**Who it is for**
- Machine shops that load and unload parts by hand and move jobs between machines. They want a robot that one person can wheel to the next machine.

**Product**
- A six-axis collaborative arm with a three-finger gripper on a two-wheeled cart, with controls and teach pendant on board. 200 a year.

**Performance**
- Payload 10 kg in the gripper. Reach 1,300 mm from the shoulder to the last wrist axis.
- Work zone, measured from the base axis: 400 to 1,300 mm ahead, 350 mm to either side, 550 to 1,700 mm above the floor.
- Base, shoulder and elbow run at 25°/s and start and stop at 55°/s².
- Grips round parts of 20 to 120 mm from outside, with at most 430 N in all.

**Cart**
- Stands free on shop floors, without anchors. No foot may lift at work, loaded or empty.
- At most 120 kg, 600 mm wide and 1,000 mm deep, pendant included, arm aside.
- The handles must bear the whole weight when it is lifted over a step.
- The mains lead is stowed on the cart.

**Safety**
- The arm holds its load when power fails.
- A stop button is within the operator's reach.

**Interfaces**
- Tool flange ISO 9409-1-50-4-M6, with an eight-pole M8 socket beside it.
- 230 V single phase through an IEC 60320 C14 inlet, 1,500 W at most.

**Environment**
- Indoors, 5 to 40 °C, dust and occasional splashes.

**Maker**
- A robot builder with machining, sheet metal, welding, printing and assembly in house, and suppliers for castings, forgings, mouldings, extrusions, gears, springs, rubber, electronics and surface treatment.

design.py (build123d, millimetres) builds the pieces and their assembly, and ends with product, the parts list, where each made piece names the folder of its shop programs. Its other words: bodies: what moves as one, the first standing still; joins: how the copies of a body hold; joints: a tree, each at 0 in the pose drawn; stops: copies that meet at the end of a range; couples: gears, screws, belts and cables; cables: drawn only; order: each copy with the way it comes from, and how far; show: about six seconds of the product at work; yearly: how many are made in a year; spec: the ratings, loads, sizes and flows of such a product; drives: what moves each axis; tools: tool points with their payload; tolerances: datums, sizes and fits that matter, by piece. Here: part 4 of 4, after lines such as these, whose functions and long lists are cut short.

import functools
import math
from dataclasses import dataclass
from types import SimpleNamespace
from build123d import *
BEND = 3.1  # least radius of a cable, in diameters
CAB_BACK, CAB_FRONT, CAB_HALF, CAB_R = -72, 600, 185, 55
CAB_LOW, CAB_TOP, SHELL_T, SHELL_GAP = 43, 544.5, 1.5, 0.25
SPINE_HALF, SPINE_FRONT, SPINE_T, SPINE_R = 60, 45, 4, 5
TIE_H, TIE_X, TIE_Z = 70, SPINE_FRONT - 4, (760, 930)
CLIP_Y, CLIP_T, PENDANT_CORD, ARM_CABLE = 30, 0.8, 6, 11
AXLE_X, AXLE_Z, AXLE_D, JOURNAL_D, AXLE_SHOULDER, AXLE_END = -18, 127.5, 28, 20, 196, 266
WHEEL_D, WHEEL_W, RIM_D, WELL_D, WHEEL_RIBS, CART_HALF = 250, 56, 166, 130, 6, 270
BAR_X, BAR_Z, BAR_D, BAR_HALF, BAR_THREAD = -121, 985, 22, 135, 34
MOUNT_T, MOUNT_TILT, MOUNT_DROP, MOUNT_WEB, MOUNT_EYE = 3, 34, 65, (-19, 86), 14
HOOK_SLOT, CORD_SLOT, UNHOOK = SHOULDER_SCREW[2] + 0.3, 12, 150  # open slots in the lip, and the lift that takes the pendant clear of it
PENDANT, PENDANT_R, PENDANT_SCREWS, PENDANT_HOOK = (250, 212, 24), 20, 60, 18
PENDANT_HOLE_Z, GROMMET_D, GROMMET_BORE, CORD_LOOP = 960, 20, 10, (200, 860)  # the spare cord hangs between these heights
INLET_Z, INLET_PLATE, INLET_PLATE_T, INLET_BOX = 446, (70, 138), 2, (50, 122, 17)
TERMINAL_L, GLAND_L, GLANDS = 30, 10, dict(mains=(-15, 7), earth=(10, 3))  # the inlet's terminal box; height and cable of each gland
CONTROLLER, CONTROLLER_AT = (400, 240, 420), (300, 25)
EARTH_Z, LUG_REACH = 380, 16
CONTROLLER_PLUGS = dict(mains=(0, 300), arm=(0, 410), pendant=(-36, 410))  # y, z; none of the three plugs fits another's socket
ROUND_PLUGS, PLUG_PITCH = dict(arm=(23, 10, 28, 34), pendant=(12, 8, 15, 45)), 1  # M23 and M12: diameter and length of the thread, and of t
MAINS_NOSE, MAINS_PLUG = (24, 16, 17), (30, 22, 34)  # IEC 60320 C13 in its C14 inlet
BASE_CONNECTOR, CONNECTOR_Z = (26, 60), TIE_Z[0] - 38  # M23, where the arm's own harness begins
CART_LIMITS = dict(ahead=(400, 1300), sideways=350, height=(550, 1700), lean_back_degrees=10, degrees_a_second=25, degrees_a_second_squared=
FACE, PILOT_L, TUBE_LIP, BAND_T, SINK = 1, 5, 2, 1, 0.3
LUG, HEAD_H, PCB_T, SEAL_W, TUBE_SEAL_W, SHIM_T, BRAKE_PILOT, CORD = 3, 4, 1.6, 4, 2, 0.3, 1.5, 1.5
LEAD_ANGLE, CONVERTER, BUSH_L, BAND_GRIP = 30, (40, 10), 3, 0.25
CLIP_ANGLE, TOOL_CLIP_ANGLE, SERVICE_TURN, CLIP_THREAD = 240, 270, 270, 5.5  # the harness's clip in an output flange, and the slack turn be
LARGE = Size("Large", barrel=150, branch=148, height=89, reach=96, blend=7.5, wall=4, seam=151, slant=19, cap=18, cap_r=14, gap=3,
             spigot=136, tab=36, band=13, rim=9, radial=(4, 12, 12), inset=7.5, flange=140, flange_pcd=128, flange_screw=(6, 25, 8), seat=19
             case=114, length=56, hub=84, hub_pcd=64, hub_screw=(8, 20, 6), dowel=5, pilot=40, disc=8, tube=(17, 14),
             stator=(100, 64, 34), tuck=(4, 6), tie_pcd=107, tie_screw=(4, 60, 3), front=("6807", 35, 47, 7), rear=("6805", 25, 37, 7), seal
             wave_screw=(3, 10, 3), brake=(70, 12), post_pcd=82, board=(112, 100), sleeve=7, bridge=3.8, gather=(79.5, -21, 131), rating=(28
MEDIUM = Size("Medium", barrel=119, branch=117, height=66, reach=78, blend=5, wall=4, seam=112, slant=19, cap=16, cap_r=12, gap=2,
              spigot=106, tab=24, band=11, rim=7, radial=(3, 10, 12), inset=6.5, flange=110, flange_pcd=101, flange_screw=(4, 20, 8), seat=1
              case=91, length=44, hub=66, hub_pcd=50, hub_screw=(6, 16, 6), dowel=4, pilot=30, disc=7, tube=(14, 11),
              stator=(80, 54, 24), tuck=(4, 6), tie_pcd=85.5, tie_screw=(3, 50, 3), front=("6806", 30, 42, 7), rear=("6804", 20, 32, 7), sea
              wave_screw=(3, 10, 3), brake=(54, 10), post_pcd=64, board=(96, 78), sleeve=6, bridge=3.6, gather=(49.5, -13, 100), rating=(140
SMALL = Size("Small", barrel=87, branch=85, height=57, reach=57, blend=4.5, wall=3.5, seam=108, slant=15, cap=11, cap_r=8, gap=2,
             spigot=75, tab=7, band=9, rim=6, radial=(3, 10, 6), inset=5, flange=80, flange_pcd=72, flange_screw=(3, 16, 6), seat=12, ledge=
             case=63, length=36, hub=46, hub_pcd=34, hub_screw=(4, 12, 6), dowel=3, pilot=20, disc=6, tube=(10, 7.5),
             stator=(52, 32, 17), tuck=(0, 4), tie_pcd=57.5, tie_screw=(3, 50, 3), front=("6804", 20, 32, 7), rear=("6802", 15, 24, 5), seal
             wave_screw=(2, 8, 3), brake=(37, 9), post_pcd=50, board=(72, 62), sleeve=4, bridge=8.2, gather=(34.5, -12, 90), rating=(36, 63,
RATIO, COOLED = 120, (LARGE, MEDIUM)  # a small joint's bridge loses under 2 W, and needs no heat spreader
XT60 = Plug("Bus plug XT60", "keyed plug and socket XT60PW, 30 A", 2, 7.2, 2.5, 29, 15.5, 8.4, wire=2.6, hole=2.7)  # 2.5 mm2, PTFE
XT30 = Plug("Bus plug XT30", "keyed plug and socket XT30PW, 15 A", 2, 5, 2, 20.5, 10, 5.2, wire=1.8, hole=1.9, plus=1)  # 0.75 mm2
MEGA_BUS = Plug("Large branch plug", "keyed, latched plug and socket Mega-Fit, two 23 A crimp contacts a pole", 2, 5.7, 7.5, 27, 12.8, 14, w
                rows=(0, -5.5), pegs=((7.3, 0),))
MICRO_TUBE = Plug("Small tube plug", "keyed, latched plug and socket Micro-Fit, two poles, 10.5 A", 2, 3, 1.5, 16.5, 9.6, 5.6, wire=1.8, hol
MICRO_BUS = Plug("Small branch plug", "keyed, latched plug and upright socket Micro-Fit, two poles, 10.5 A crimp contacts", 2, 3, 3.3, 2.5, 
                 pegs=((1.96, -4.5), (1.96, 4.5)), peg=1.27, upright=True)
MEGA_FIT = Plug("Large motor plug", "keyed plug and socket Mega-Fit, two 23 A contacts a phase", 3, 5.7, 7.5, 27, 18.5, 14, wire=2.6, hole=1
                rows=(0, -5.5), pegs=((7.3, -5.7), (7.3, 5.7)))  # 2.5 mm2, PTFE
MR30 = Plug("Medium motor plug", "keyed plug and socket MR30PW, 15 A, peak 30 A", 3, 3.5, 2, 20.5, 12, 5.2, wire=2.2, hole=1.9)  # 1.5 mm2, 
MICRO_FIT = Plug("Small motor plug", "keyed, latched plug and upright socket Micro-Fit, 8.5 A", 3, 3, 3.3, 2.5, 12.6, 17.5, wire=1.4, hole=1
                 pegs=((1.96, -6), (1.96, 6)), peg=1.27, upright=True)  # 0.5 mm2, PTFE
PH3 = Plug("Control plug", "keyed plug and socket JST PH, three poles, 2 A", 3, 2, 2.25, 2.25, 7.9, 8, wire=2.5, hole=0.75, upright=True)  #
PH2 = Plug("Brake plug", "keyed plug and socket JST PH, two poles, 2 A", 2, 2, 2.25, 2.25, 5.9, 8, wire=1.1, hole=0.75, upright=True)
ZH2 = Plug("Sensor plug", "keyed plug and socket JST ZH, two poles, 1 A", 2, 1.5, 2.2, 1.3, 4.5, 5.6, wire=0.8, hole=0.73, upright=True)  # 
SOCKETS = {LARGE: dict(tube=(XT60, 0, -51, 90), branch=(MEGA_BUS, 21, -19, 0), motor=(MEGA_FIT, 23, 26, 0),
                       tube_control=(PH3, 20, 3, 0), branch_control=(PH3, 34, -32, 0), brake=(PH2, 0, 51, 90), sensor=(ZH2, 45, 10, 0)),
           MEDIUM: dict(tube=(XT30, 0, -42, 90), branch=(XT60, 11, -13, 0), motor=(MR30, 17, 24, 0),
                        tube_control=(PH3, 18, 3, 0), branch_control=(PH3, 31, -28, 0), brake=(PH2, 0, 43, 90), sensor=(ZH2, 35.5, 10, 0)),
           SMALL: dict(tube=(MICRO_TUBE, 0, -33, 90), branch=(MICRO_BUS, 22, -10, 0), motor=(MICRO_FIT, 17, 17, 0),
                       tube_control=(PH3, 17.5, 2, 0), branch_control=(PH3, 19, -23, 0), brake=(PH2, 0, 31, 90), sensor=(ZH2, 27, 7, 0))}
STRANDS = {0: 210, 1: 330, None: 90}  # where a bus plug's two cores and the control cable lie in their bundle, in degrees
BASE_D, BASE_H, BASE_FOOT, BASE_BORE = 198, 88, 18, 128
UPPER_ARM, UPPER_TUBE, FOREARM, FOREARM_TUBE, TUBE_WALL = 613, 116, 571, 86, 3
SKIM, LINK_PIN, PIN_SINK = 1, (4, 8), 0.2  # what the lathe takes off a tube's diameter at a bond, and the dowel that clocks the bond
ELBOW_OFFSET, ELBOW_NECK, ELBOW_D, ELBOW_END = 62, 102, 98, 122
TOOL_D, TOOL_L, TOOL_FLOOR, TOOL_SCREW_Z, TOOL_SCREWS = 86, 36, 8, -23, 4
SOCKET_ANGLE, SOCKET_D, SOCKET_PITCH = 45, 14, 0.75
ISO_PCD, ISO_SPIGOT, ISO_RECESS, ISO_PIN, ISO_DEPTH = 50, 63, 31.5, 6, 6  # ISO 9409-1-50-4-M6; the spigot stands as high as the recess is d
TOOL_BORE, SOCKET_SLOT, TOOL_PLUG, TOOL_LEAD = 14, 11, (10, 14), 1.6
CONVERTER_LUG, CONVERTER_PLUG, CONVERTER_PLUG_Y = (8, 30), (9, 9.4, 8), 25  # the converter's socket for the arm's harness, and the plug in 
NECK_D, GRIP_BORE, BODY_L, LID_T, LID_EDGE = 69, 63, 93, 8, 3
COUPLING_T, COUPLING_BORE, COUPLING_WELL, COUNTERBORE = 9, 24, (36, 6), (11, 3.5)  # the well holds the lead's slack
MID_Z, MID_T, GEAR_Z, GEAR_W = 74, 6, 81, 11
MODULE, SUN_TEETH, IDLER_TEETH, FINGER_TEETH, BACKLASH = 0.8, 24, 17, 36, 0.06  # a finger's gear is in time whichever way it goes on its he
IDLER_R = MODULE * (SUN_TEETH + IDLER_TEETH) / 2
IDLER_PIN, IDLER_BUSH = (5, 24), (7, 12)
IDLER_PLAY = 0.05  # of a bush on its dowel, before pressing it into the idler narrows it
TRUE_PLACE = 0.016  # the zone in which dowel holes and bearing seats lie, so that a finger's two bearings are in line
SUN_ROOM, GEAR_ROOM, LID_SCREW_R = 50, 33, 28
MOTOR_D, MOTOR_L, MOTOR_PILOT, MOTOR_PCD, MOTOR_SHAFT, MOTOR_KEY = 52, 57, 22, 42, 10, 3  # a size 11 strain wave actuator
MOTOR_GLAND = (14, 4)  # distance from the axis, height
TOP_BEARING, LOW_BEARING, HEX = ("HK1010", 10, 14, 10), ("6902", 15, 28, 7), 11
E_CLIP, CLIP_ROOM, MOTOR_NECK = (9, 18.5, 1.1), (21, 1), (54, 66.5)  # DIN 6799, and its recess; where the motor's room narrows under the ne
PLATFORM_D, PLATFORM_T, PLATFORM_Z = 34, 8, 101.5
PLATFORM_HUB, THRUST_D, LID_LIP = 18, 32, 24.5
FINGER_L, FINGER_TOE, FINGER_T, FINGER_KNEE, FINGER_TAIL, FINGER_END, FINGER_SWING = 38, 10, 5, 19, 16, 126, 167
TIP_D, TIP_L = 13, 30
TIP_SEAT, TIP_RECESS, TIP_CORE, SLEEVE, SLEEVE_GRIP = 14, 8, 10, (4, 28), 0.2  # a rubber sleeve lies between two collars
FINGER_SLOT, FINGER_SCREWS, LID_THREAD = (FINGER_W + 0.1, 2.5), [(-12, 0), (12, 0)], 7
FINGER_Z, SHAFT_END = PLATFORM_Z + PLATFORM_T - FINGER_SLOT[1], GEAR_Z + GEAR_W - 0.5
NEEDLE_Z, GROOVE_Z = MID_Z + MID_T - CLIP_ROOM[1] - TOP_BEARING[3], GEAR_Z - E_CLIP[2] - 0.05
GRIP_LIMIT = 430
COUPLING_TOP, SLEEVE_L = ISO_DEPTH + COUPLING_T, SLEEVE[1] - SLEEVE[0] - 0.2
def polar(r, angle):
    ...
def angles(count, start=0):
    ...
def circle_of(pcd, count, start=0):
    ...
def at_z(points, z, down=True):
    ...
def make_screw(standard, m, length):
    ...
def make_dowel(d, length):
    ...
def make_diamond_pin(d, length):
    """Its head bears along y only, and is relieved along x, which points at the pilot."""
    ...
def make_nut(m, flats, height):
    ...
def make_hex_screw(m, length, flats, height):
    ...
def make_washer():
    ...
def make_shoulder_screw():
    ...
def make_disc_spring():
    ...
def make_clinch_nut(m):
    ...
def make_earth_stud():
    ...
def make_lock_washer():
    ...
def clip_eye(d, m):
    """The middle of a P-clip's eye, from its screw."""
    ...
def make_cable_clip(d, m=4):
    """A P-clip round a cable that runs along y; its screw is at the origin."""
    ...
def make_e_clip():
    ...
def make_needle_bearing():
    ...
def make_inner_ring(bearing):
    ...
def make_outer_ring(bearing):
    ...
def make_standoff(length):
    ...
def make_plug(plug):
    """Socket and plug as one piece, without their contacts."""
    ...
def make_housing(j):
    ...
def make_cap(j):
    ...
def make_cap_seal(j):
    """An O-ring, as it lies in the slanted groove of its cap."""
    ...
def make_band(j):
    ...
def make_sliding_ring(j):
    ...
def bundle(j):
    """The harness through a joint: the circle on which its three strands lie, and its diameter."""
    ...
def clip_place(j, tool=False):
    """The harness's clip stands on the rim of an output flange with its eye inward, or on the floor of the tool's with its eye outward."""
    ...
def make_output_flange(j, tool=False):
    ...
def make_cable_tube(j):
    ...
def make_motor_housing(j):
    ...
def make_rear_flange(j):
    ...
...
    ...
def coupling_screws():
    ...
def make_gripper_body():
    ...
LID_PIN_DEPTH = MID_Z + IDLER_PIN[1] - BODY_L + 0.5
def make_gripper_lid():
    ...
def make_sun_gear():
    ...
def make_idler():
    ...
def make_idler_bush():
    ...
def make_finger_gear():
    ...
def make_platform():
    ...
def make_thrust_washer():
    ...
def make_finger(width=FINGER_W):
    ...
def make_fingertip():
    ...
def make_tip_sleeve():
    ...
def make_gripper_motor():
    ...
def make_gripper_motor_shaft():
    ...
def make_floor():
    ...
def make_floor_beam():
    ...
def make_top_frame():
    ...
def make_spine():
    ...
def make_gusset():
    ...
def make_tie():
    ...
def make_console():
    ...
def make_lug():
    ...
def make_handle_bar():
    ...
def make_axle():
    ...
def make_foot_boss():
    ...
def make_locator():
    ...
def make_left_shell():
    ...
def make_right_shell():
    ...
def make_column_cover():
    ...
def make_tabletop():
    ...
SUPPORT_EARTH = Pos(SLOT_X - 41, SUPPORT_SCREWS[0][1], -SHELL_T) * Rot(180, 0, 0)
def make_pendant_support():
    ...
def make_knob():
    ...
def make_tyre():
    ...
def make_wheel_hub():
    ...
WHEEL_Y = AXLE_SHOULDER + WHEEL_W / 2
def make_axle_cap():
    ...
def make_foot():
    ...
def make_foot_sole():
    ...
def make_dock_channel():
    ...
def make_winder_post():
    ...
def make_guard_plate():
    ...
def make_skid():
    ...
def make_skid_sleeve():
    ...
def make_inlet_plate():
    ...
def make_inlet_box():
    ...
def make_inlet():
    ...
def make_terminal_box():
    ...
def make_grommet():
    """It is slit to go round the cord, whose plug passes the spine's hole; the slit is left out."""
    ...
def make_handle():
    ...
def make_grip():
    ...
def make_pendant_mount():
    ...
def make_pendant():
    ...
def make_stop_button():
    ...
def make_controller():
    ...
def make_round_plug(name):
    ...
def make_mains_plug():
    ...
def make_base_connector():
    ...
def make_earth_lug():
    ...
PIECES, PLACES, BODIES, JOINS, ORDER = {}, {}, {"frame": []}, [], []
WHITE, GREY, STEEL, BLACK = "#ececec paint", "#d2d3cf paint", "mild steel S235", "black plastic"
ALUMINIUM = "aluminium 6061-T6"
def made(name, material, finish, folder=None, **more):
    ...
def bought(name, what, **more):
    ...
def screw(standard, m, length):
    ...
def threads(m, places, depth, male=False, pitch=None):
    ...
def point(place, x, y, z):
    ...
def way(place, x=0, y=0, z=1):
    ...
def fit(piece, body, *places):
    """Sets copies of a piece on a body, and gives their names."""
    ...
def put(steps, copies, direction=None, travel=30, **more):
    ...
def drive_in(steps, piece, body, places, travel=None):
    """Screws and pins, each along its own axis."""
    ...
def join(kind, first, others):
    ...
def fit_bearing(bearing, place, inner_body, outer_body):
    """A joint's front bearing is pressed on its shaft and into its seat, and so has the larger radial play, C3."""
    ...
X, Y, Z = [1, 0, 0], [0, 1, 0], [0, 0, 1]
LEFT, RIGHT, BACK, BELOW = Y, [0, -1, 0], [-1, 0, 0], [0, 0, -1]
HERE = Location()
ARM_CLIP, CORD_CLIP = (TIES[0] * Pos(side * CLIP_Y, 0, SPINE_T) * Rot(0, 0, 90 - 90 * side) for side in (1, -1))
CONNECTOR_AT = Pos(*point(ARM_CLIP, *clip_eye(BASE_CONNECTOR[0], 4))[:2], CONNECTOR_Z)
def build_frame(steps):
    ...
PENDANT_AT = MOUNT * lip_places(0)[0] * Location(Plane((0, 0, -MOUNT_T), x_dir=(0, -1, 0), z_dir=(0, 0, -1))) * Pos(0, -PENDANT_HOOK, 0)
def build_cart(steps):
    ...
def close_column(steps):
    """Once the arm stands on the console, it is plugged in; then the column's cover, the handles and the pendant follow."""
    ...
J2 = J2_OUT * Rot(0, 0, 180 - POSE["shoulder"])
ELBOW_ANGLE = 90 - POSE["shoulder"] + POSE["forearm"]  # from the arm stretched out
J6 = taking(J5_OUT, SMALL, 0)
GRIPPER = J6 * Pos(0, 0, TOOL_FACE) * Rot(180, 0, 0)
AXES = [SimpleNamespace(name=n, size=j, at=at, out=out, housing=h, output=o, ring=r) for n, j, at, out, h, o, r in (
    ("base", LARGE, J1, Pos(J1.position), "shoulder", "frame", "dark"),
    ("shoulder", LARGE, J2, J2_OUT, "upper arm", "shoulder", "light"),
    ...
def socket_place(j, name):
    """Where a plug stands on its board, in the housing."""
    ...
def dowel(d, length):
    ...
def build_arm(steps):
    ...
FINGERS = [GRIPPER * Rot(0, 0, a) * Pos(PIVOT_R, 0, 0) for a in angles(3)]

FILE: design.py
def build_gripper(steps):
    g, down, up, hand = GRIPPER, way(GRIPPER), way(GRIPPER, z=-1), []
    put(steps, fit(made("Coupling", ALUMINIUM, "aluminium"), "tool", g), down)
    drive_in(steps, screw("ISO7380", 6, 16), "tool", [g * p for p in at_z(circle_of(ISO_PCD, 4, 45), COUPLING_TOP - COUNTERBORE[1])])
    join("press", ["Tool converter-1"], drive_in(steps, bought("Gripper plug", "keyed plug, four poles, 2 A", finish=BLACK, material="PA6", grams=2), "tool", [g]))
    body = put(hand, fit(made("Gripper body", ALUMINIUM, "#dedede paint"), "tool", g))
    motor = f"servo actuator {MOTOR_D} x {MOTOR_L}, strain wave size 11, 100:1, 7 Nm, peak 11 Nm, 24 V 1.5 A, with brake, encoder and CAN driver"
    shaft = fit(bought("Gripper motor shaft", motor, finish="steel", material="steel", grams=30), "sun gear", g)
    put(hand, shaft + fit(bought("Gripper motor", motor, finish="blackened steel", material="steel", grams=400, threads=threads(3, at_z(MOTOR_SCREWS, MID_Z), 8)), "tool", g), up, 95)
    drive_in(hand, screw("ISO10642", 3, 12), "tool", [g * p for p in at_z(MOTOR_SCREWS, MID_Z + MID_T)])
    gear_steel = "case-hardening steel 16MnCr5"
    join("glue", shaft, put(hand, fit(made("Sun gear", gear_steel, "steel"), "sun gear", g * Pos(0, 0, GEAR_Z)), down))  # the key drives it, retaining compound keeps it on
    bush = bought("Idler bush", f"sintered bronze bush {IDLER_PIN[0]} x {IDLER_BUSH[0]} x {IDLER_BUSH[1]}, bore sized to {IDLER_PIN[0] + IDLER_PLAY:g}", finish="brass", material="sintered bronze", grams=1.5)
    needles = bought("Needle bearing", f"drawn cup needle bearing {TOP_BEARING[0]}", finish="steel", material="steel", grams=4)
    join("press", body, put(hand, fit(needles, "tool", *[at * Pos(0, 0, NEEDLE_Z) for at in FINGERS]), down))
    cover = []  # the lid takes its three spindles before it goes on
    lid = put(cover, fit(made("Gripper lid", ALUMINIUM, "#dedede paint"), "tool", g * Pos(0, 0, BODY_L)))
    for k, (at, centre) in enumerate(zip(FINGERS, angles(3)), 1):
        finger, idler, pin, wheel = f"finger {k}", f"idler {k}", g * Rot(0, 0, centre) * Pos(IDLER_R, 0, 0), []
        join("press", body, put(hand, fit(dowel(*IDLER_PIN), "tool", pin * Pos(0, 0, MID_Z)), down))
        gear = put(wheel, fit(made("Idler", gear_steel, "steel"), idler, pin * Pos(0, 0, GEAR_Z)))
        join("press", gear, put(wheel, fit(bush, idler, pin * Pos(0, 0, GEAR_Z + (GEAR_W - IDLER_BUSH[1]) / 2)), down, 15))
        hand.append({"group": idler, "steps": wheel})
        put(hand, [f"@{idler}"], down, 20)
        inner, outer = fit_bearing(LOW_BEARING, at * Pos(0, 0, BODY_L), finger, "tool")
        put(cover, inner + outer, up, 15)
        join("press", lid, outer)
        washer = bought("Thrust washer", f"thrust washer {PLATFORM_HUB} x {THRUST_D} x {PLATFORM_Z - BODY_L - LID_T}", finish="#8c8c8c plastic", material="PTFE", grams=0.6)
        put(cover, fit(washer, finger, at), down, 5)
        put(cover, fit(made("Finger platform", gear_steel, "#8c8c8c paint"), finger, at), down, 40)
        put(cover, fit(made("Finger gear", gear_steel, "steel"), finger, at), up, 30)
        put(cover, fit(bought("Finger clip", f"DIN6799 {E_CLIP[0]}"), finger, at * Pos(0, 0, GROOVE_Z) * Rot(0, 0, 180)), way(at, 1, 0, 0), 15)
    hand.append({"group": "gripper lid", "steps": cover})
    put(hand, ["@gripper lid"], down, 35)
    drive_in(hand, screw("ISO10642", 3, 12), "tool", [g * p for p in at_z(LID_SCREWS, BODY_L + LID_T)])
    for k, at in enumerate(FINGERS):
        finger = f"finger {k + 1}"
        put(hand, fit(made("Finger", "alloy steel 42CrMo4", "#dedede paint"), finger, at * Pos(0, 0, FINGER_Z)), down, 10)
        drive_in(hand, screw("ISO7380", 4, 10), finger, [at * p for p in at_z(FINGER_SCREWS, FINGER_Z + FINGER_T)])
        tip = put(hand, fit(made("Fingertip", "stainless steel 303", "#dedede paint"), finger, at * Pos(FINGER_L, 0, FINGER_END)), down, 10)
        drive_in(hand, screw("ISO4762", 4, 20), finger, [at * Pos(FINGER_L, 0, FINGER_END + TIP_SEAT)], 40)
        join("press", tip, put(hand, fit(made("Tip sleeve", "rubber NBR", "#dedede rubber"), finger, at * Pos(FINGER_L, 0, FINGER_END + SLEEVE[0] + 0.1)), in_place="opened"))
    steps.append({"group": "gripper", "steps": hand})
    put(steps, ["@gripper"], down, 25)
    drive_in(steps, screw("ISO10642", 3, 8), "tool", [g * p for p in coupling_screws()])


build_frame(ORDER)
build_cart(ORDER)
build_arm(ORDER)
build_gripper(ORDER)
close_column(ORDER)


def copies(name, piece):
    return [place * piece for place in PLACES[name]]


if __name__ == "__main__":
    assembly = Compound(children=[
        *copies("Floor", make_floor()),  # Floor
        *copies("Floor beam", make_floor_beam()),  # Floor beam
        *copies("Foot boss", make_foot_boss()),  # Foot boss
        *copies("Locator", make_locator()),  # Locator
        *copies("Spine", make_spine()),  # Spine
        *copies("Clinch nut M6", make_clinch_nut(6)),  # Clinch nut M6
        *copies("Earth stud", make_earth_stud()),  # Earth stud
        *copies("Gusset", make_gusset()),  # Gusset
        *copies("Axle", make_axle()),  # Axle
        *copies("Top frame", make_top_frame()),  # Top frame
        *copies("Clinch nut M4", make_clinch_nut(4)),  # Clinch nut M4
        *copies("Tie", make_tie()),  # Tie
        *copies("Console", make_console()),  # Console
        *copies("Handle lug", make_lug()),  # Handle lug
        *copies("Handle bar", make_handle_bar()),  # Handle bar

        *copies("Foot", make_foot()),  # Foot
        *copies("Foot sole", make_foot_sole()),  # Foot sole
        *copies("Lock nut", make_nut(12, 18, 6)),  # Lock nut
        *copies("Earth lug", make_earth_lug()),  # Earth lug
        *copies("Lock washer", make_lock_washer()),  # Lock washer
        *copies("Earth nut", make_nut(5, 8, 4.7)),  # Earth nut
        *copies("Arm cable clip", make_cable_clip(BASE_CONNECTOR[0])),  # Arm cable clip
        *copies("Button screw M4x6", make_screw("ISO7380", 4, 6)),  # Button screw M4x6
        *copies("Pendant cord clip", make_cable_clip(PENDANT_CORD)),  # Pendant cord clip
        *copies("Left shell", make_left_shell()),  # Left shell
        *copies("Button screw M4x8", make_screw("ISO7380", 4, 8)),  # Button screw M4x8
        *copies("Right shell", make_right_shell()),  # Right shell
        *copies("Wheel hub", make_wheel_hub()),  # Wheel hub
        *copies("Tyre", make_tyre()),  # Tyre
        *copies("Axle cap", make_axle_cap()),  # Axle cap
        *copies("Dock channel", make_dock_channel()),  # Dock channel
        *copies("Button screw M6x12", make_screw("ISO7380", 6, 12)),  # Button screw M6x12
        *copies("Winder post", make_winder_post()),  # Winder post
        *copies("Guard plate", make_guard_plate()),  # Guard plate
        *copies("Skid", make_skid()),  # Skid
        *copies("Skid sleeve", make_skid_sleeve()),  # Skid sleeve
        *copies("Countersunk screw M6x60", make_screw("ISO10642", 6, 60)),  # Countersunk screw M6x60
        *copies("Inlet plate", make_inlet_plate()),  # Inlet plate
        *copies("Inlet box", make_inlet_box()),  # Inlet box
        *copies("Inlet", make_inlet()),  # Inlet
        *copies("Inlet terminal box", make_terminal_box()),  # Inlet terminal box
        *copies("Cap screw M4x20", make_screw("ISO4762", 4, 20)),  # Cap screw M4x20
        *copies("Grommet", make_grommet()),  # Grommet
        *copies("Controller", make_controller()),  # Controller
        *copies("Cable plug", make_round_plug("arm")),  # Cable plug
        *copies("Mains plug", make_mains_plug()),  # Mains plug
        *copies("Pendant plug", make_round_plug("pendant")),  # Pendant plug
        *copies("Base connector", make_base_connector()),  # Base connector
        *copies("Pendant support", make_pendant_support()),  # Pendant support
        *copies("Tabletop", make_tabletop()),  # Tabletop
        *copies("Knob", make_knob()),  # Knob
        *copies("Column cover", make_column_cover()),  # Column cover
        *copies("Washer M6", make_washer()),  # Washer M6
        *copies("Hexagon screw M6x12", make_hex_screw(6, 12, 10, 4)),  # Hexagon screw M6x12
        *copies("Pendant mount", make_pendant_mount()),  # Pendant mount
        *copies("Medium cable bush", make_cable_bush(MEDIUM)),  # Medium cable bush
        *copies("Teach pendant", make_pendant()),  # Teach pendant
        *copies("Stop button", make_stop_button()),  # Stop button
        *copies("Shoulder screw", make_shoulder_screw()),  # Shoulder screw
        *copies("Disc spring", make_disc_spring()),  # Disc spring
        *copies("Handle", make_handle()),  # Handle
        *copies("Grip", make_grip()),  # Grip
        *copies("Dowel 8x16", make_dowel(8, 16)),  # Dowel 8x16
        *copies("Arm base", make_base()),  # Arm base
        *copies("Cap screw M8x25", make_screw("ISO4762", 8, 25)),  # Cap screw M8x25
        *copies("Large motor housing", make_motor_housing(LARGE)),  # Large motor housing
        *copies("Large shaft seal", make_shaft_seal(LARGE)),  # Large shaft seal
        *copies("Bearing 6807 inner ring", make_inner_ring(LARGE.front)),  # Bearing 6807 inner ring
        *copies("Bearing 6807 outer ring", make_outer_ring(LARGE.front)),  # Bearing 6807 outer ring
        *copies("Large stator", make_stator(LARGE)),  # Large stator
        *copies("Large input shaft", make_input_shaft(LARGE)),  # Large input shaft
        *copies("Large rotor", make_rotor(LARGE)),  # Large rotor
        *copies("Large tail bush", make_tail_bush(LARGE)),  # Large tail bush
        *copies("Large tube seal", make_tube_seal(LARGE)),  # Large tube seal
        *copies("Bearing 6805 inner ring", make_inner_ring(LARGE.rear)),  # Bearing 6805 inner ring
        *copies("Bearing 6805 outer ring", make_outer_ring(LARGE.rear)),  # Bearing 6805 outer ring
        *copies("Large rear flange", make_rear_flange(LARGE)),  # Large rear flange
        *copies("Large lead sleeve", make_lead_sleeve(LARGE)),  # Large lead sleeve
        *copies("Large wave generator", make_wave_generator(LARGE)),  # Large wave generator
        *copies("Cap screw M3x10", make_screw("ISO4762", 3, 10)),  # Cap screw M3x10
        *copies("Large flexspline", make_flexspline(LARGE)),  # Large flexspline
        *copies("Large circular spline", make_circular_spline(LARGE)),  # Large circular spline
        *copies("Large output bearing outer ring", make_bearing_outer(LARGE)),  # Large output bearing outer ring
        *copies("Large output bearing inner ring", make_bearing_inner(LARGE)),  # Large output bearing inner ring
        *copies("Cap screw M4x60", make_screw("ISO4762", 4, 60)),  # Cap screw M4x60
        *copies("Large shim", make_shim(LARGE)),  # Large shim
        *copies("Large brake", make_brake(LARGE)),  # Large brake
        *copies("Large brake disc", make_brake_disc(LARGE)),  # Large brake disc
        *copies("Standoff M3x15", make_standoff(15)),  # Standoff M3x15
        *copies("Large motor encoder ring", make_motor_ring(LARGE)),  # Large motor encoder ring
        *copies("Large housing", make_housing(LARGE)),  # Large housing
        *copies("Cap screw M6x25", make_screw("ISO4762", 6, 25)),  # Cap screw M6x25
        *copies("Large output flange", make_output_flange(LARGE)),  # Large output flange
        *copies("Large O-ring", make_o_ring(LARGE)),  # Large O-ring
        *copies("Large cable tube", make_cable_tube(LARGE)),  # Large cable tube
        *copies("Large cable bush", make_cable_bush(LARGE)),  # Large cable bush
        *copies("Diamond pin 5x12", make_diamond_pin(*LARGE.pin)),  # Diamond pin 5x12
        *copies("Cap screw M8x20", make_screw("ISO4762", 8, 20)),  # Cap screw M8x20
        *copies("Harness clip 6", make_cable_clip(bundle(LARGE)[1], 3)),  # Harness clip 6
        *copies("Button screw M3x6", make_screw("ISO7380", 3, 6)),  # Button screw M3x6
        *copies("Large output encoder ring", make_output_ring(LARGE)),  # Large output encoder ring
        *copies("Large heat spreader", make_heat_spreader(LARGE)),  # Large heat spreader
        *copies("Gap pad", make_gap_pad()),  # Gap pad
        *copies("Large encoder head", make_encoder_head(LARGE)),  # Large encoder head
        *copies("Large drive board", make_drive_board(LARGE)),  # Large drive board
        *copies("Bridge transistor", make_transistor()),  # Bridge transistor
        *copies("Large board grommet", make_board_grommet(LARGE)),  # Large board grommet
        *copies("Large branch plug", make_plug(MEGA_BUS)),  # Large branch plug
        *copies("Bus plug XT60", make_plug(XT60)),  # Bus plug XT60
        *copies("Large motor plug", make_plug(MEGA_FIT)),  # Large motor plug
        *copies("Control plug", make_plug(PH3)),  # Control plug
        *copies("Brake plug", make_plug(PH2)),  # Brake plug
        *copies("Sensor plug", make_plug(ZH2)),  # Sensor plug
        *copies("Cap screw M3x12", make_screw("ISO4762", 3, 12)),  # Cap screw M3x12
        *copies("Large dark sliding ring", make_sliding_ring(LARGE)),  # Large dark sliding ring
        *copies("Large band", make_band(LARGE)),  # Large band
        *copies("Large light sliding ring", make_sliding_ring(LARGE)),  # Large light sliding ring
        *copies("Upper arm flare", make_arm_flare()),  # Upper arm flare
        *copies("Upper arm tube", make_upper_arm_tube()),  # Upper arm tube
        *copies("Upper arm end", make_tube_end(MEDIUM, UPPER_TUBE)),  # Upper arm end
        *copies("Dowel 4x8", make_dowel(*LINK_PIN)),  # Dowel 4x8
        *copies("Medium motor housing", make_motor_housing(MEDIUM)),  # Medium motor housing
        *copies("Medium shaft seal", make_shaft_seal(MEDIUM)),  # Medium shaft seal
        *copies("Bearing 6806 inner ring", make_inner_ring(MEDIUM.front)),  # Bearing 6806 inner ring
        *copies("Bearing 6806 outer ring", make_outer_ring(MEDIUM.front)),  # Bearing 6806 outer ring
        *copies("Medium stator", make_stator(MEDIUM)),  # Medium stator
        *copies("Medium input shaft", make_input_shaft(MEDIUM)),  # Medium input shaft
        *copies("Medium rotor", make_rotor(MEDIUM)),  # Medium rotor
        *copies("Medium tail bush", make_tail_bush(MEDIUM)),  # Medium tail bush
        *copies("Medium tube seal", make_tube_seal(MEDIUM)),  # Medium tube seal
        *copies("Bearing 6804 inner ring", make_inner_ring(SMALL.front)),  # Bearing 6804 inner ring
        *copies("Bearing 6804 outer ring", make_outer_ring(SMALL.front)),  # Bearing 6804 outer ring
        *copies("Medium rear flange", make_rear_flange(MEDIUM)),  # Medium rear flange
        *copies("Medium lead sleeve", make_lead_sleeve(MEDIUM)),  # Medium lead sleeve
        *copies("Medium wave generator", make_wave_generator(MEDIUM)),  # Medium wave generator
        *copies("Medium flexspline", make_flexspline(MEDIUM)),  # Medium flexspline
        *copies("Medium circular spline", make_circular_spline(MEDIUM)),  # Medium circular spline
        *copies("Medium output bearing outer ring", make_bearing_outer(MEDIUM)),  # Medium output bearing outer ring
        *copies("Medium output bearing inner ring", make_bearing_inner(MEDIUM)),  # Medium output bearing inner ring
        *copies("Cap screw M3x50", make_screw("ISO4762", 3, 50)),  # Cap screw M3x50
        *copies("Medium shim", make_shim(MEDIUM)),  # Medium shim
        *copies("Medium brake", make_brake(MEDIUM)),  # Medium brake
        *copies("Medium brake disc", make_brake_disc(MEDIUM)),  # Medium brake disc
        *copies("Standoff M3x13", make_standoff(13)),  # Standoff M3x13
        *copies("Medium motor encoder ring", make_motor_ring(MEDIUM)),  # Medium motor encoder ring
        *copies("Medium housing", make_housing(MEDIUM)),  # Medium housing
        *copies("Medium output flange", make_output_flange(MEDIUM)),  # Medium output flange
        *copies("Medium O-ring", make_o_ring(MEDIUM)),  # Medium O-ring
        *copies("Medium cable tube", make_cable_tube(MEDIUM)),  # Medium cable tube
        *copies("Diamond pin 4x10", make_diamond_pin(*MEDIUM.pin)),  # Diamond pin 4x10
        *copies("Cap screw M6x16", make_screw("ISO4762", 6, 16)),  # Cap screw M6x16
        *copies("Harness clip 5", make_cable_clip(bundle(MEDIUM)[1], 3)),  # Harness clip 5
        *copies("Medium output encoder ring", make_output_ring(MEDIUM)),  # Medium output encoder ring
        *copies("Medium heat spreader", make_heat_spreader(MEDIUM)),  # Medium heat spreader
        *copies("Medium encoder head", make_encoder_head(MEDIUM)),  # Medium encoder head
        *copies("Medium drive board", make_drive_board(MEDIUM)),  # Medium drive board
        *copies("Medium board grommet", make_board_grommet(MEDIUM)),  # Medium board grommet
        *copies("Bus plug XT30", make_plug(XT30)),  # Bus plug XT30
        *copies("Medium motor plug", make_plug(MR30)),  # Medium motor plug
        *copies("Medium light sliding ring", make_sliding_ring(MEDIUM)),  # Medium light sliding ring
        *copies("Countersunk screw M4x12", make_screw("ISO10642", 4, 12)),  # Countersunk screw M4x12
        *copies("Medium band", make_band(MEDIUM)),  # Medium band
        *copies("Elbow", make_elbow()),  # Elbow
        *copies("Forearm tube", make_forearm_tube()),  # Forearm tube
        *copies("Forearm end", make_tube_end(SMALL, FOREARM_TUBE)),  # Forearm end
        *copies("Small motor housing", make_motor_housing(SMALL)),  # Small motor housing
        *copies("Small shaft seal", make_shaft_seal(SMALL)),  # Small shaft seal
        *copies("Small stator", make_stator(SMALL)),  # Small stator
        *copies("Small input shaft", make_input_shaft(SMALL)),  # Small input shaft
        *copies("Small rotor", make_rotor(SMALL)),  # Small rotor
        *copies("Small tail bush", make_tail_bush(SMALL)),  # Small tail bush
        *copies("Small tube seal", make_tube_seal(SMALL)),  # Small tube seal
        *copies("Bearing 6802 inner ring", make_inner_ring(SMALL.rear)),  # Bearing 6802 inner ring
        *copies("Bearing 6802 outer ring", make_outer_ring(SMALL.rear)),  # Bearing 6802 outer ring
        *copies("Small rear flange", make_rear_flange(SMALL)),  # Small rear flange
        *copies("Small lead sleeve", make_lead_sleeve(SMALL)),  # Small lead sleeve
        *copies("Small wave generator", make_wave_generator(SMALL)),  # Small wave generator
        *copies("Cap screw M2x8", make_screw("ISO4762", 2, 8)),  # Cap screw M2x8
        *copies("Small flexspline", make_flexspline(SMALL)),  # Small flexspline
        *copies("Small circular spline", make_circular_spline(SMALL)),  # Small circular spline
        *copies("Small output bearing outer ring", make_bearing_outer(SMALL)),  # Small output bearing outer ring
        *copies("Small output bearing inner ring", make_bearing_inner(SMALL)),  # Small output bearing inner ring
        *copies("Small shim", make_shim(SMALL)),  # Small shim
        *copies("Small brake", make_brake(SMALL)),  # Small brake
        *copies("Small brake disc", make_brake_disc(SMALL)),  # Small brake disc
        *copies("Standoff M3x12", make_standoff(12)),  # Standoff M3x12
        *copies("Small motor encoder ring", make_motor_ring(SMALL)),  # Small motor encoder ring
        *copies("Small housing", make_housing(SMALL)),  # Small housing
        *copies("Cap screw M3x16", make_screw("ISO4762", 3, 16)),  # Cap screw M3x16
        *copies("Small output flange", make_output_flange(SMALL)),  # Small output flange
        *copies("Small O-ring", make_o_ring(SMALL)),  # Small O-ring
        *copies("Small cable tube", make_cable_tube(SMALL)),  # Small cable tube
        *copies("Small cable bush", make_cable_bush(SMALL)),  # Small cable bush
        *copies("Diamond pin 3x8", make_diamond_pin(*SMALL.pin)),  # Diamond pin 3x8
        *copies("Cap screw M4x12", make_screw("ISO4762", 4, 12)),  # Cap screw M4x12
        *copies("Small output encoder ring", make_output_ring(SMALL)),  # Small output encoder ring
        *copies("Small encoder head", make_encoder_head(SMALL)),  # Small encoder head
        *copies("Small drive board", make_drive_board(SMALL)),  # Small drive board
        *copies("Small board grommet", make_board_grommet(SMALL)),  # Small board grommet
        *copies("Small tube plug", make_plug(MICRO_TUBE)),  # Small tube plug
        *copies("Small branch plug", make_plug(MICRO_BUS)),  # Small branch plug
        *copies("Small motor plug", make_plug(MICRO_FIT)),  # Small motor plug
        *copies("Small light sliding ring", make_sliding_ring(SMALL)),  # Small light sliding ring
        *copies("Countersunk screw M3x10", make_screw("ISO10642", 3, 10)),  # Countersunk screw M3x10
        *copies("Small band", make_band(SMALL)),  # Small band
        *copies("Tool output flange", make_output_flange(SMALL, tool=True)),  # Tool output flange
        *copies("Small dark sliding ring", make_sliding_ring(SMALL)),  # Small dark sliding ring
        *copies("Tool flange", make_tool_flange()),  # Tool flange
        *copies("Tool converter", make_tool_converter()),  # Tool converter
        *copies("Converter plug", make_converter_plug()),  # Converter plug
        *copies("Tool socket", make_tool_socket()),  # Tool socket
        *copies("Large cap", make_cap(LARGE)),  # Large cap
        *copies("Large cap seal", make_cap_seal(LARGE)),  # Large cap seal
        *copies("Medium cap", make_cap(MEDIUM)),  # Medium cap
        *copies("Medium cap seal", make_cap_seal(MEDIUM)),  # Medium cap seal
        *copies("Small cap", make_cap(SMALL)),  # Small cap
        *copies("Small cap seal", make_cap_seal(SMALL)),  # Small cap seal
        *copies("Dowel 6x12", make_dowel(6, 12)),  # Dowel 6x12
        *copies("Coupling", make_coupling()),  # Coupling
        *copies("Button screw M6x16", make_screw("ISO7380", 6, 16)),  # Button screw M6x16
        *copies("Gripper plug", make_gripper_plug()),  # Gripper plug
        *copies("Gripper body", make_gripper_body()),  # Gripper body
        *copies("Gripper motor shaft", make_gripper_motor_shaft()),  # Gripper motor shaft
        *copies("Gripper motor", make_gripper_motor()),  # Gripper motor
        *copies("Countersunk screw M3x12", make_screw("ISO10642", 3, 12)),  # Countersunk screw M3x12
        *copies("Sun gear", make_sun_gear()),  # Sun gear
        *copies("Dowel 5x24", make_dowel(*IDLER_PIN)),  # Dowel 5x24
        *copies("Idler", make_idler()),  # Idler
        *copies("Idler bush", make_idler_bush()),  # Idler bush
        *copies("Gripper lid", make_gripper_lid()),  # Gripper lid
        *copies("Needle bearing", make_needle_bearing()),  # Needle bearing
        *copies("Bearing 6902 inner ring", make_inner_ring(LOW_BEARING)),  # Bearing 6902 inner ring
        *copies("Bearing 6902 outer ring", make_outer_ring(LOW_BEARING)),  # Bearing 6902 outer ring
        *copies("Thrust washer", make_thrust_washer()),  # Thrust washer
        *copies("Finger gear", make_finger_gear()),  # Finger gear
        *copies("Finger clip", make_e_clip()),  # Finger clip
        *copies("Finger platform", make_platform()),  # Finger platform
        *copies("Finger", make_finger()),  # Finger
        *copies("Button screw M4x10", make_screw("ISO7380", 4, 10)),  # Button screw M4x10
        *copies("Fingertip", make_fingertip()),  # Fingertip
        *copies("Tip sleeve", make_tip_sleeve()),  # Tip sleeve
        *copies("Countersunk screw M3x8", make_screw("ISO10642", 3, 8)),  # Countersunk screw M3x8
    ])

# The ranges, speeds and torques are those of the arm alone. On the cart the controller holds it to CART_LIMITS, and off the column and the tabletop.
JOINTS = [dict(name="right wheel", type="hinge", on="frame", moves="right wheel", at=[AXLE_X, -WHEEL_Y, AXLE_Z], axis=Y),
          dict(name="left wheel", type="hinge", on="frame", moves="left wheel", at=[AXLE_X, WHEEL_Y, AXLE_Z], axis=Y),
          dict(name="pendant tilt", type="hinge", on="frame", moves="pendant mount", at=[BAR_X, 0, BAR_Z], axis=Y, range=[-5, 57], holds_by=["Handle bar-1", "Pendant mount-1"]),
          dict(name="pendant lift", type="slide", on="pendant mount", moves="pendant", at=point(PENDANT_AT, 0, PENDANT_HOOK, 0), axis=way(PENDANT_AT, y=1, z=0), range=[0, UNHOOK], comes_out=True)]
STOPS = [dict(joint="pendant lift", at=0, between=["Shoulder screw-1", "Pendant mount-1"])]
COUPLES, DRIVES = [], []
for axis in AXES:
    inboard = axis.name in ("base", "shoulder")  # these two housings move, and their outputs stand still
    parent, child = (axis.output, axis.housing) if inboard else (axis.housing, axis.output)
    span = [ELBOW_ANGLE - 160, ELBOW_ANGLE + 160] if axis.name == "elbow" else [-360, 360]
    line = dict(type="hinge", at=point(axis.at, 0, 0, axis.size.seat / 2), axis=way(axis.at))
    JOINTS += [dict(name=axis.name, on=parent, moves=child, range=span, **line), dict(name=f"{axis.name} rotor", on=axis.housing, moves=f"{axis.name} rotor", **line)]
    COUPLES.append(dict(follows=f"{axis.name} rotor", drive=axis.name, ratio=RATIO if inboard else -RATIO, between=axis.wave + axis.flexspline, unit=True))
    DRIVES.append(dict(joint=axis.name, by=axis.stator + axis.rotor, **dict(zip(("rated", "peak", "speed"), axis.size.rating)), brake=True))
GRIP_RANGE = round(FINGER_SWING * FINGER_TEETH / SUN_TEETH, 1)
JOINTS.append(dict(name="grip", type="hinge", on="tool", moves="sun gear", at=point(GRIPPER, 0, 0, GEAR_Z), axis=way(GRIPPER), range=[0, GRIP_RANGE]))
DRIVES.append(dict(joint="grip", by=["Gripper motor-1", "Gripper motor shaft-1"], rated=7, peak=11, speed=160, brake=True))
for k, (at, idler) in enumerate(zip(FINGERS, IDLERS), 1):
    JOINTS += [dict(name=f"idler {k}", type="hinge", on="tool", moves=f"idler {k}", at=point(GRIPPER, *idler, GEAR_Z), axis=way(GRIPPER)),
               dict(name=f"finger {k}", type="hinge", on="tool", moves=f"finger {k}", at=point(at, 0, 0, GEAR_Z), axis=way(GRIPPER))]
    COUPLES += [dict(follows=f"idler {k}", drive="grip", ratio=-SUN_TEETH / IDLER_TEETH, between=[f"Idler-{k}", "Sun gear-1"]),
                dict(follows=f"finger {k}", drive=f"idler {k}", ratio=-IDLER_TEETH / FINGER_TEETH, between=[f"Finger gear-{k}", f"Idler-{k}"])]


def via(body, place, at, direction):
    """A point of a cable's way."""
    return body, Vector(point(place, *at)), Vector(way(place, *direction)).normalized()


def bent(body, place, d, *corners):
    """A cable's way from corner to corner, each rounded to the least radius that it bears."""
    points = [Vector(corner) for corner in corners]
    runs = [(b - a).normalized() for a, b in zip(points, points[1:])]
    stations = [(points[0], runs[0])]
    for corner, before, after in zip(points[1:], runs, runs[1:]):
        leg = BEND * d * math.tan(math.radians(before.get_angle(after)) / 2)
        stations += [(corner - before * leg, before), (corner + after * leg, after)]
    stations.append((points[-1], runs[-1]))
    apart = [b for a, b in zip([None, *stations], stations) if not a or (b[0] - a[0]).length > 0.6]
    return [via(body, place, *station) for station in apart]


def backward(route):
    return [(body, at, -direction) for body, at, direction in route[::-1]]


def cable(d, finish, route):
    return [dict(d=d, finish=finish, through=[[body, [round(v, 2) for v in at], [round(v, 4) for v in direction]] for body, at, direction in route])]


def wire_end(j, name, pole):
    """Where a wire leaves its plug; an upright plug's one cable leaves at its middle."""
    plug = SOCKETS[j][name][0]
    aside = 0 if pole is None else plug.aside(pole)
    return Vector(point(socket_place(j, name), *((0, aside, plug.height) if plug.upright else (plug.ahead, aside, plug.height / 2))))


def strands(j):
    """The two power cores and the control cable that pass a joint of this size; all three are finely stranded, for torsion."""
    core = SOCKETS[j]["tube"][0].wire
    return [SimpleNamespace(plus=plus, d=d, finish=finish, pcd=bundle(j)[0]) for plus, d, finish in ((True, core, "red rubber"), (False, core, "black rubber"), (None, PH3.wire, "#7040a0 rubber"))]


def pole_of(plug, strand):
    return None if strand.plus is None else plug.plus if strand.plus else 1 - plug.plus


def bundle_bend(j):
    """The least radius of a bundle's middle."""
    pcd, d = bundle(j)
    return BEND * (d - pcd) + pcd / 2


def laid(body, start, across, onward):
    """A strand's way in a bundle, whose middle leaves this place along its z and goes on by these points. across: where the strand lies in it at first."""
    middle, offset, route = [via(body, start, (0, 0, 0), Z), *onward], Vector(way(start, *across, 0)), []
    for (_, _, before), (on, at, along) in zip([middle[0], *middle], middle):
        if before.cross(along).length > 0.001:
            offset = offset.rotate(Axis((0, 0, 0), before.cross(along)), before.get_angle(along))
        route.append((on, at + offset, along))
    return route


def plugged(axis, strand, name, place, depth):
    """From its plug on the drive board to this place, where the strands run downward as a bundle, and so far on. It gives the way, and where the strand lies there."""
    j, radius, pole = axis.size, BEND * strand.d, pole_of(SOCKETS[axis.size][name][0], strand)
    across, name = polar(strand.pcd / 2, STRANDS[pole]), f"{name}_control" if pole is None else name
    start, end = wire_end(j, name, pole), Vector(point(place, *across, 0))
    corners, rise = [start], end.Z + radius - start.Z
    if SOCKETS[j][name][0].upright:
        corners.append(start + Vector(0, 0, radius))
    elif rise > 0:  # it climbs at 45 degrees, to come down straight
        foot = start + Vector(0, radius / 2, 0)
        corners += [foot, Vector(end.X, foot.Y + rise, foot.Z + rise)]
    return bent(axis.housing, axis.at, strand.d, *corners, (end.X, end.Y, corners[-1].Z), end - Vector(0, 0, depth)), across


def into_tube(axis, strand):
    """From the plug, through the board's grommet and into the hollow shaft."""
    return plugged(axis, strand, "tube", grommet_place(axis.size) * Pos(0, 0, -1), 15)[0]


def from_branch(axis, strand, onward):
    """From the other plug, over the board's flat and down beside the motor, and on in the bundle."""
    gather = Location(Plane(axis.size.gather, x_dir=X if axis.size is SMALL else Y, z_dir=BELOW))
    route, across = plugged(axis, strand, "branch", gather, 0)
    return route[:-1] + laid(axis.housing, axis.at * gather, across, onward)


def along_branch(axis):
    """The bundle's middle, out into a link's tube."""
    j, (x, y, _), radius = axis.size, axis.size.gather, bundle_bend(LARGE)
    return [via(axis.housing, axis.at, (x, y, j.height + radius), BELOW), via(axis.housing, axis.at, (x + radius, y, j.height), X)]


def service_turn(axis):
    """The bundle's middle, from the tube's mouth out to the rim of the output flange, and clockwise in a slack turn through its clip."""
    j, on = axis.size, functools.partial(via, axis.output, axis.out)
    (_, d), radius, floor, clip = bundle(j), bundle_bend(j), -FACE - j.disc, clip_place(j, axis.output == "tool")
    x, y, eye = point(clip, *clip_eye(d, 3))
    r, last, level = math.hypot(x, y), math.degrees(math.atan2(y, x)), floor - max(1 + radius, j.hub_screw[0] + d / 2 + 0.5)
    swing = (r ** 2 - radius ** 2) / (2 * r)
    first = last + SERVICE_TURN + math.degrees(math.atan2(swing, radius))
    outward = [on((0, 0, level + radius), BELOW)] + [via(axis.output, axis.out * Rot(0, 0, first), (radius + u, v - swing, level), (v, -u, 0)) for u, v in (polar(swing, 90), polar(swing, 20))]
    turn = [on((*polar(r, last + a), level), (*polar(1, last + a - 90), 0)) for a in range(SERVICE_TURN, 60, -60)]
    return outward + turn + [on(Vector(x, y, eye) + Vector(polar(step, last - 90)), (*polar(1, last - 90), 0)) for step in (-3.5, 3.5)]


def joint_leads(axis):
    """Motor, thermistor, brake and encoder leads, each round the board's edge to its plug."""
    j, on, leads = axis.size, functools.partial(bent, axis.housing, axis.at), []
    plug, (x, y), flat = SOCKETS[j]["motor"][0], polar(j.lead_r, LEAD_ANGLE), j.board[1] / 2
    d, low = plug.wire, j.back + BEND * plug.wire + 1.5
    for pole, (u, v) in enumerate(circle_of(1.2 * d, 3, -120)):
        end = wire_end(j, "motor", pole)
        outside, aside, top = (flat + 2, y + 1.1 * d * pole, end.Z + BEND * d) if plug.upright else (end.X + BEND * d + 0.4, end.Y, end.Z)
        over = [(end.X, end.Y, top)] if plug.upright else []
        leads += cable(d, "orange rubber", on(d, (x + u, y + v, j.winding_end), (x + u, y + v, low), (outside, aside, low), (outside, aside, top), *over, end))
    (u, v), d, end, low = polar(0.88 * d, -60), ZH2.wire, wire_end(j, "sensor", None), j.back + 4.5
    top = end.Z + BEND * d
    leads += cable(d, "blue rubber", on(d, (x + u, y + v, j.winding_end), (x + u, y + v, low), (flat + 2, end.Y, low), (flat + 2, end.Y, top), (end.X, end.Y, top), end))
    for pole in (0, 1):
        d, end = PH2.wire, wire_end(j, "brake", pole)
        top, outside, coil, x = end.Z + BEND * d, end.Y + 2 * BEND * d, j.back + 6, end.X - (9 if j in COOLED else 0)  # beside the heat spreader
        leads += cable(d, "white rubber", on(d, (x, math.sqrt(j.brake[0] ** 2 / 4 - x ** 2), coil), (x, outside, coil), (end.X, outside, top), (end.X, end.Y, top), end))
    head, low, high = -j.rear[1] / 2 - 11, j.head - 1, j.pcb - 1
    return leads + cable(0.5, "white plastic", on(0.5, (head, 0, j.head + PCB_T / 2), (head - 2, 0, j.head + PCB_T / 2), (head - 6, 0, low), (-flat - 2.5, 0, low),
                                                  (-flat - 2.5, 0, high), (2 - flat, 0, high)))

def cart_cables():
    on, face = functools.partial(bent, "frame", HERE), CONTROLLER_AT[0] - CONTROLLER[0] / 2
    glands, (mains_z, mains_d), (earth_z, earth_d) = CAB_BACK - INLET_PLATE_T + TERMINAL_L, *((INLET_Z + z, d) for z, d in GLANDS.values())
    (mains_y, low), (arm_y, high), (cord_y, _), lug = *CONTROLLER_PLUGS.values(), SPINE_HALF + 2
    top_lug = Vector(point(Pos(0, 0, CAB_TOP) * SUPPORT_EARTH, LUG_REACH, 0, 2))
    cables = (cable(mains_d, "black rubber", on(mains_d, (face - MAINS_PLUG[2], mains_y, low), (25, mains_y, low), (10, 0, mains_z), (glands, 0, mains_z)))
              + cable(earth_d, "green and yellow rubber", on(earth_d, (glands, 0, earth_z), (-15, 0, earth_z), (-15, 40, earth_z), (60, 40, EARTH_Z), (60, lug, EARTH_Z), (LUG_REACH, lug, EARTH_Z))))
    # the tabletop's earth wire hangs in a loop, so that the top can be lifted off
    cables += cable(earth_d, "green and yellow rubber", on(earth_d, top_lug, top_lug + Vector(15, 0, 0), (top_lug.X + 15, top_lug.Y, 495), (75, -90, 495), (75, -90, 150),
                                                           (40, -90, 150), (40, -90, EARTH_Z - 30), (40, -lug, EARTH_Z), (LUG_REACH, -lug, EARTH_Z)))
    # the arm's cable: two power cores and the control cable in one jacket, with a plug at each end
    (x, y, z), length = CONNECTOR_AT.position, ROUND_PLUGS["arm"][3]
    cables += cable(ARM_CABLE, "black rubber", on(ARM_CABLE, (face - length, arm_y, high), (30, arm_y, high), (30, arm_y, CAB_TOP + 30), (x, y, z - 2 * length), (x, y, z - length)))
    # behind its clip the pendant's cord hangs in two loops in the column: 2.5 m of it can be drawn out through the grommet
    (bottom, top), (x, y, _), back = CORD_LOOP, point(CORD_CLIP, *clip_eye(PENDANT_CORD, 4)), CAB_BACK + 22
    loops = [(x, y, top), (-8, -38, top), (-8, -38, bottom), (back, -38, bottom), (back, -38, top), (back, 38, top), (back, 38, bottom), (-8, 38, bottom), (-8, 38, top),
             (-20, 0, PENDANT_HOLE_Z - 40), (-20, 0, PENDANT_HOLE_Z), (CAB_BACK - 6, 0, PENDANT_HOLE_Z)]
    climb = [(face - ROUND_PLUGS["pendant"][3], cord_y, high), (25, cord_y, high), (25, cord_y, CAB_TOP + 60), (x, y, TIE_Z[0] - TIE_H)]
    return cables + cable(PENDANT_CORD, "grey rubber", on(PENDANT_CORD, *climb, *loops) + [via("pendant", PENDANT_AT, (0, PENDANT_HOOK, z), Z) for z in (-MOUNT_T - 12, 0)])


def tool_cables():
    """The converter's leads: to the M8 socket, and from the gripper's plug in one slack turn to the actuator, a pair for 24 V and one for CAN."""
    d, (gland_r, gland_h), start, radial = TOOL_LEAD, MOTOR_GLAND, TOOL_PLUG[1] - TOOL_FLOOR, (*polar(1, SOCKET_ANGLE), 0)
    radius, gland, hand = BEND * d, MID_Z - MOTOR_L - gland_h / 2, functools.partial(via, "tool", GRIPPER)
    cables = cable(2, "black rubber", [via("tool", J6, (*polar(r, SOCKET_ANGLE), TOOL_SCREW_Z), radial) for r in (CONVERTER[0] / 2, TOOL_D / 2 - 15)])
    for up, finish in ((0, "black rubber"), (d + 0.2, "#7040a0 rubber")):
        level = start + radius + up
        cables += cable(d, finish, [hand((0, up, start), Z), hand((0, -radius, level), RIGHT), hand((radius, -2 * radius, level), X), hand((gland_r + 1.5, 0, level), LEFT),
                                    hand((0, gland_r, level + 1.5), BACK), hand((-gland_r, 3, gland + up - d / 2), RIGHT)])
    return cables


def arm_cables():
    """Each joint has a harness of its own, and a seventh lies in the upper arm."""
    base, shoulder, elbow, wrist_1, wrist_2, wrist_3 = AXES
    beyond = lambda axis, *points: backward(service_turn(axis) + [via(axis.output, axis.out, *p) for p in points])
    column = [via("frame", HERE, (0, 0, TIE_Z[1] - TIE_H / 2), Z)] + beyond(base, ((-28, 8, -40), (1, 2, -2)), ((0, 0, -BASE_H - LARGE.gap), BELOW))
    forearm = along_branch(wrist_1) + beyond(elbow, ((-28, 3, -27), (0.2, 1, -0.5)), ((0, 18, -50), (1, -0.1, -0.5)), ((70, 0, -ELBOW_OFFSET - MEDIUM.gap), X))
    cup = beyond(wrist_3, ((-22, -11, -20), (-0.4, 1, -0.55)), ((-25, 8, CONVERTER_SOCKET.position.Z), (0.15, 1, 0)))
    connector, converter = CONNECTOR_AT * Pos(0, 0, BASE_CONNECTOR[1]), J6 * CONVERTER_SOCKET * Pos(-CONVERTER_PLUG[0], 0, 0) * Rot(0, -90, 0)
    across, cables = lambda s: polar(s.pcd / 2, STRANDS[pole_of(XT60, s)]), []
    for k, s in enumerate(strands(LARGE)):
        half_twist = [via("upper arm", J2, (UPPER_ARM / 2, 0, LARGE.height + 4 * (k - 1)), X)]
        for route in (into_tube(base, s) + backward(laid("frame", connector, across(s), column)), into_tube(shoulder, s) + backward(from_branch(base, s, beyond(shoulder))),
                      from_branch(shoulder, s, along_branch(shoulder)) + half_twist + backward(from_branch(elbow, s, along_branch(elbow)))):
            cables += cable(s.d, s.finish, route)
    for s in strands(SMALL):
        for axis, onward in ((elbow, from_branch(wrist_1, s, forearm)), (wrist_1, from_branch(wrist_2, s, beyond(wrist_1))), (wrist_2, from_branch(wrist_3, s, beyond(wrist_2))),
                             (wrist_3, laid("tool", converter, across(s), cup))):
            cables += cable(s.d, s.finish, into_tube(axis, s) + backward(onward))
    return cables + [lead for axis in AXES for lead in joint_leads(axis)] + tool_cables()


# Rails: 230 V 10 A from the fused, switched inlet to the controller's IEC inlet; the inlet's terminals lie in a closed box.
#        One stud of the frame takes the inlet's earth wire, the other the tabletop's; cabinet halves and column cover are bonded by their screws, on masked seats.
#        48 V POWER, fused at 25 A, through the safety relays, along the red and black cores from board to board: 2.5 mm2 as far as the elbow,
#          and 0.75 mm2 behind the 10 A fuse on its board. It feeds the bridges and, at its end, the tool converter (1.1 A).
#          The controller plans moves within 1200 W, and its chopper takes what comes back.
#        48 V SAFE, fused at 1.6 A, through contacts of its own in both safety relays, along the violet cable with the CAN pair.
#          It feeds the brakes, and on each board the converter for 12 V (gate drivers) and 3.3 V. No motor can feed it. Its contact in the tool converter is blind.
#        24 V 1 A from the controller's M12 socket to the pendant; 24 V 2 A from the tool converter to the M8 socket and the gripper's plug.
# Each motor (peak 24, 18 or 5.3 A): the three-phase bridge of its own board, by three orange wires.
# Each winding's thermistor: the board's controller, by the blue pair. A second one lies on the board, at the bridge; either lowers the current when it is hot.
# Each brake (48 V 0.125 A; it closes without power): SAFE and the board's brake switch, by two white wires.
# Each encoder head (motor and output track): the board's controller, by the white flat cable.
# The gripper's actuator (24 V 1.5 A) has its own driver, brake, encoder and the bus's 120 ohm terminator; the black pair brings the supply, the violet one CAN.
# The stop button: two channels in the grey cable to the safety relays. The drives brake within CART_LIMITS; after half a second the relays open POWER and SAFE,
#   whatever the boards do, so that the gate drivers die and all brakes close.
# When the mains fails, the controller's buffer keeps its supplies up for 0.6 s, and the arm is stopped in the same way.
# The fan is inside the controller, on its 24 V.
# Each harness is made and tested on the bench. Its plugs at the joint's own board never pass the tube; its far end passes as five crimped contacts,
#   which click into their housings and come out again with the maker's tool. The arm's first ends in the base connector, which passes the console's bore.
# A joint's twist lies between the grommet in its board and the clip in its output flange, in the tube and the slack turn; no plug takes any of it.
CABLES = cart_cables() + arm_cables()


def gripper_holes(face, dowels, seats):
    """Body and lid each get their dowel holes and bearing seats in one set-up, and are measured from their joint face and two of the dowel holes."""
    holes = [point(Pos(), *at, z) for places, z in ((IDLERS, dowels), (PIVOTS, seats)) for at in places]
    return dict(general="ISO 2768-mK", datums=[point(Pos(), *polar(LID_SCREW_R + 4, 60), face), *holes[:2]], features=[dict(at=at, size="H7", position=TRUE_PLACE) for at in holes])


TOLERANCES = {"Gripper body": gripper_holes(BODY_L, MID_Z + MID_T / 2, NEEDLE_Z + TOP_BEARING[3] / 2), "Gripper lid": gripper_holes(0, LID_PIN_DEPTH / 2, LOW_BEARING[3] / 2)}

product = {
    "name": "Cobot arm with three-finger gripper on a wheeled cart",
    "yearly": 200,
    "pieces": PIECES,
    "bodies": BODIES,
    "joins": JOINS,
    "joints": JOINTS,
    "stops": STOPS,
    "couples": COUPLES,
    "drives": DRIVES,
    "tools": [{"on": "Gripper lid-1", "at": point(GRIPPER, 0, 0, FINGER_END + TIP_L / 2), "payload_kg": 10}],
    "cables": CABLES,
    "order": ORDER,
    "tolerances": TOLERANCES,
    "show": [{"move": {"base": 20, "shoulder": -20, "elbow": -12, "wrist 1": -32, "wrist 3": 60}, "seconds": 1.3},
             {"move": {"grip": 160}, "seconds": 1},
             {"move": {"base": -2, "shoulder": -4, "elbow": 10, "wrist 1": 6, "wrist 2": 50, "wrist 3": -120}, "seconds": 1.7},
             {"move": {"base": 14, "shoulder": -14, "elbow": -12, "wrist 1": -26, "wrist 2": 0, "wrist 3": 0}, "seconds": 1.3},
             {"move": {"base": 0, "shoulder": 0, "elbow": 0, "wrist 1": 0, "grip": 0}, "seconds": 1.1}],
    "spec": {"grams": 100450, "size": [None, 2 * CART_HALF, None], "volts": 230, "watts": 1500,
             "mates": [["Tool flange-1", f"PCD {ISO_PCD}"]], "limits": dict(CART_LIMITS, grip_newtons=GRIP_LIMIT)},
}
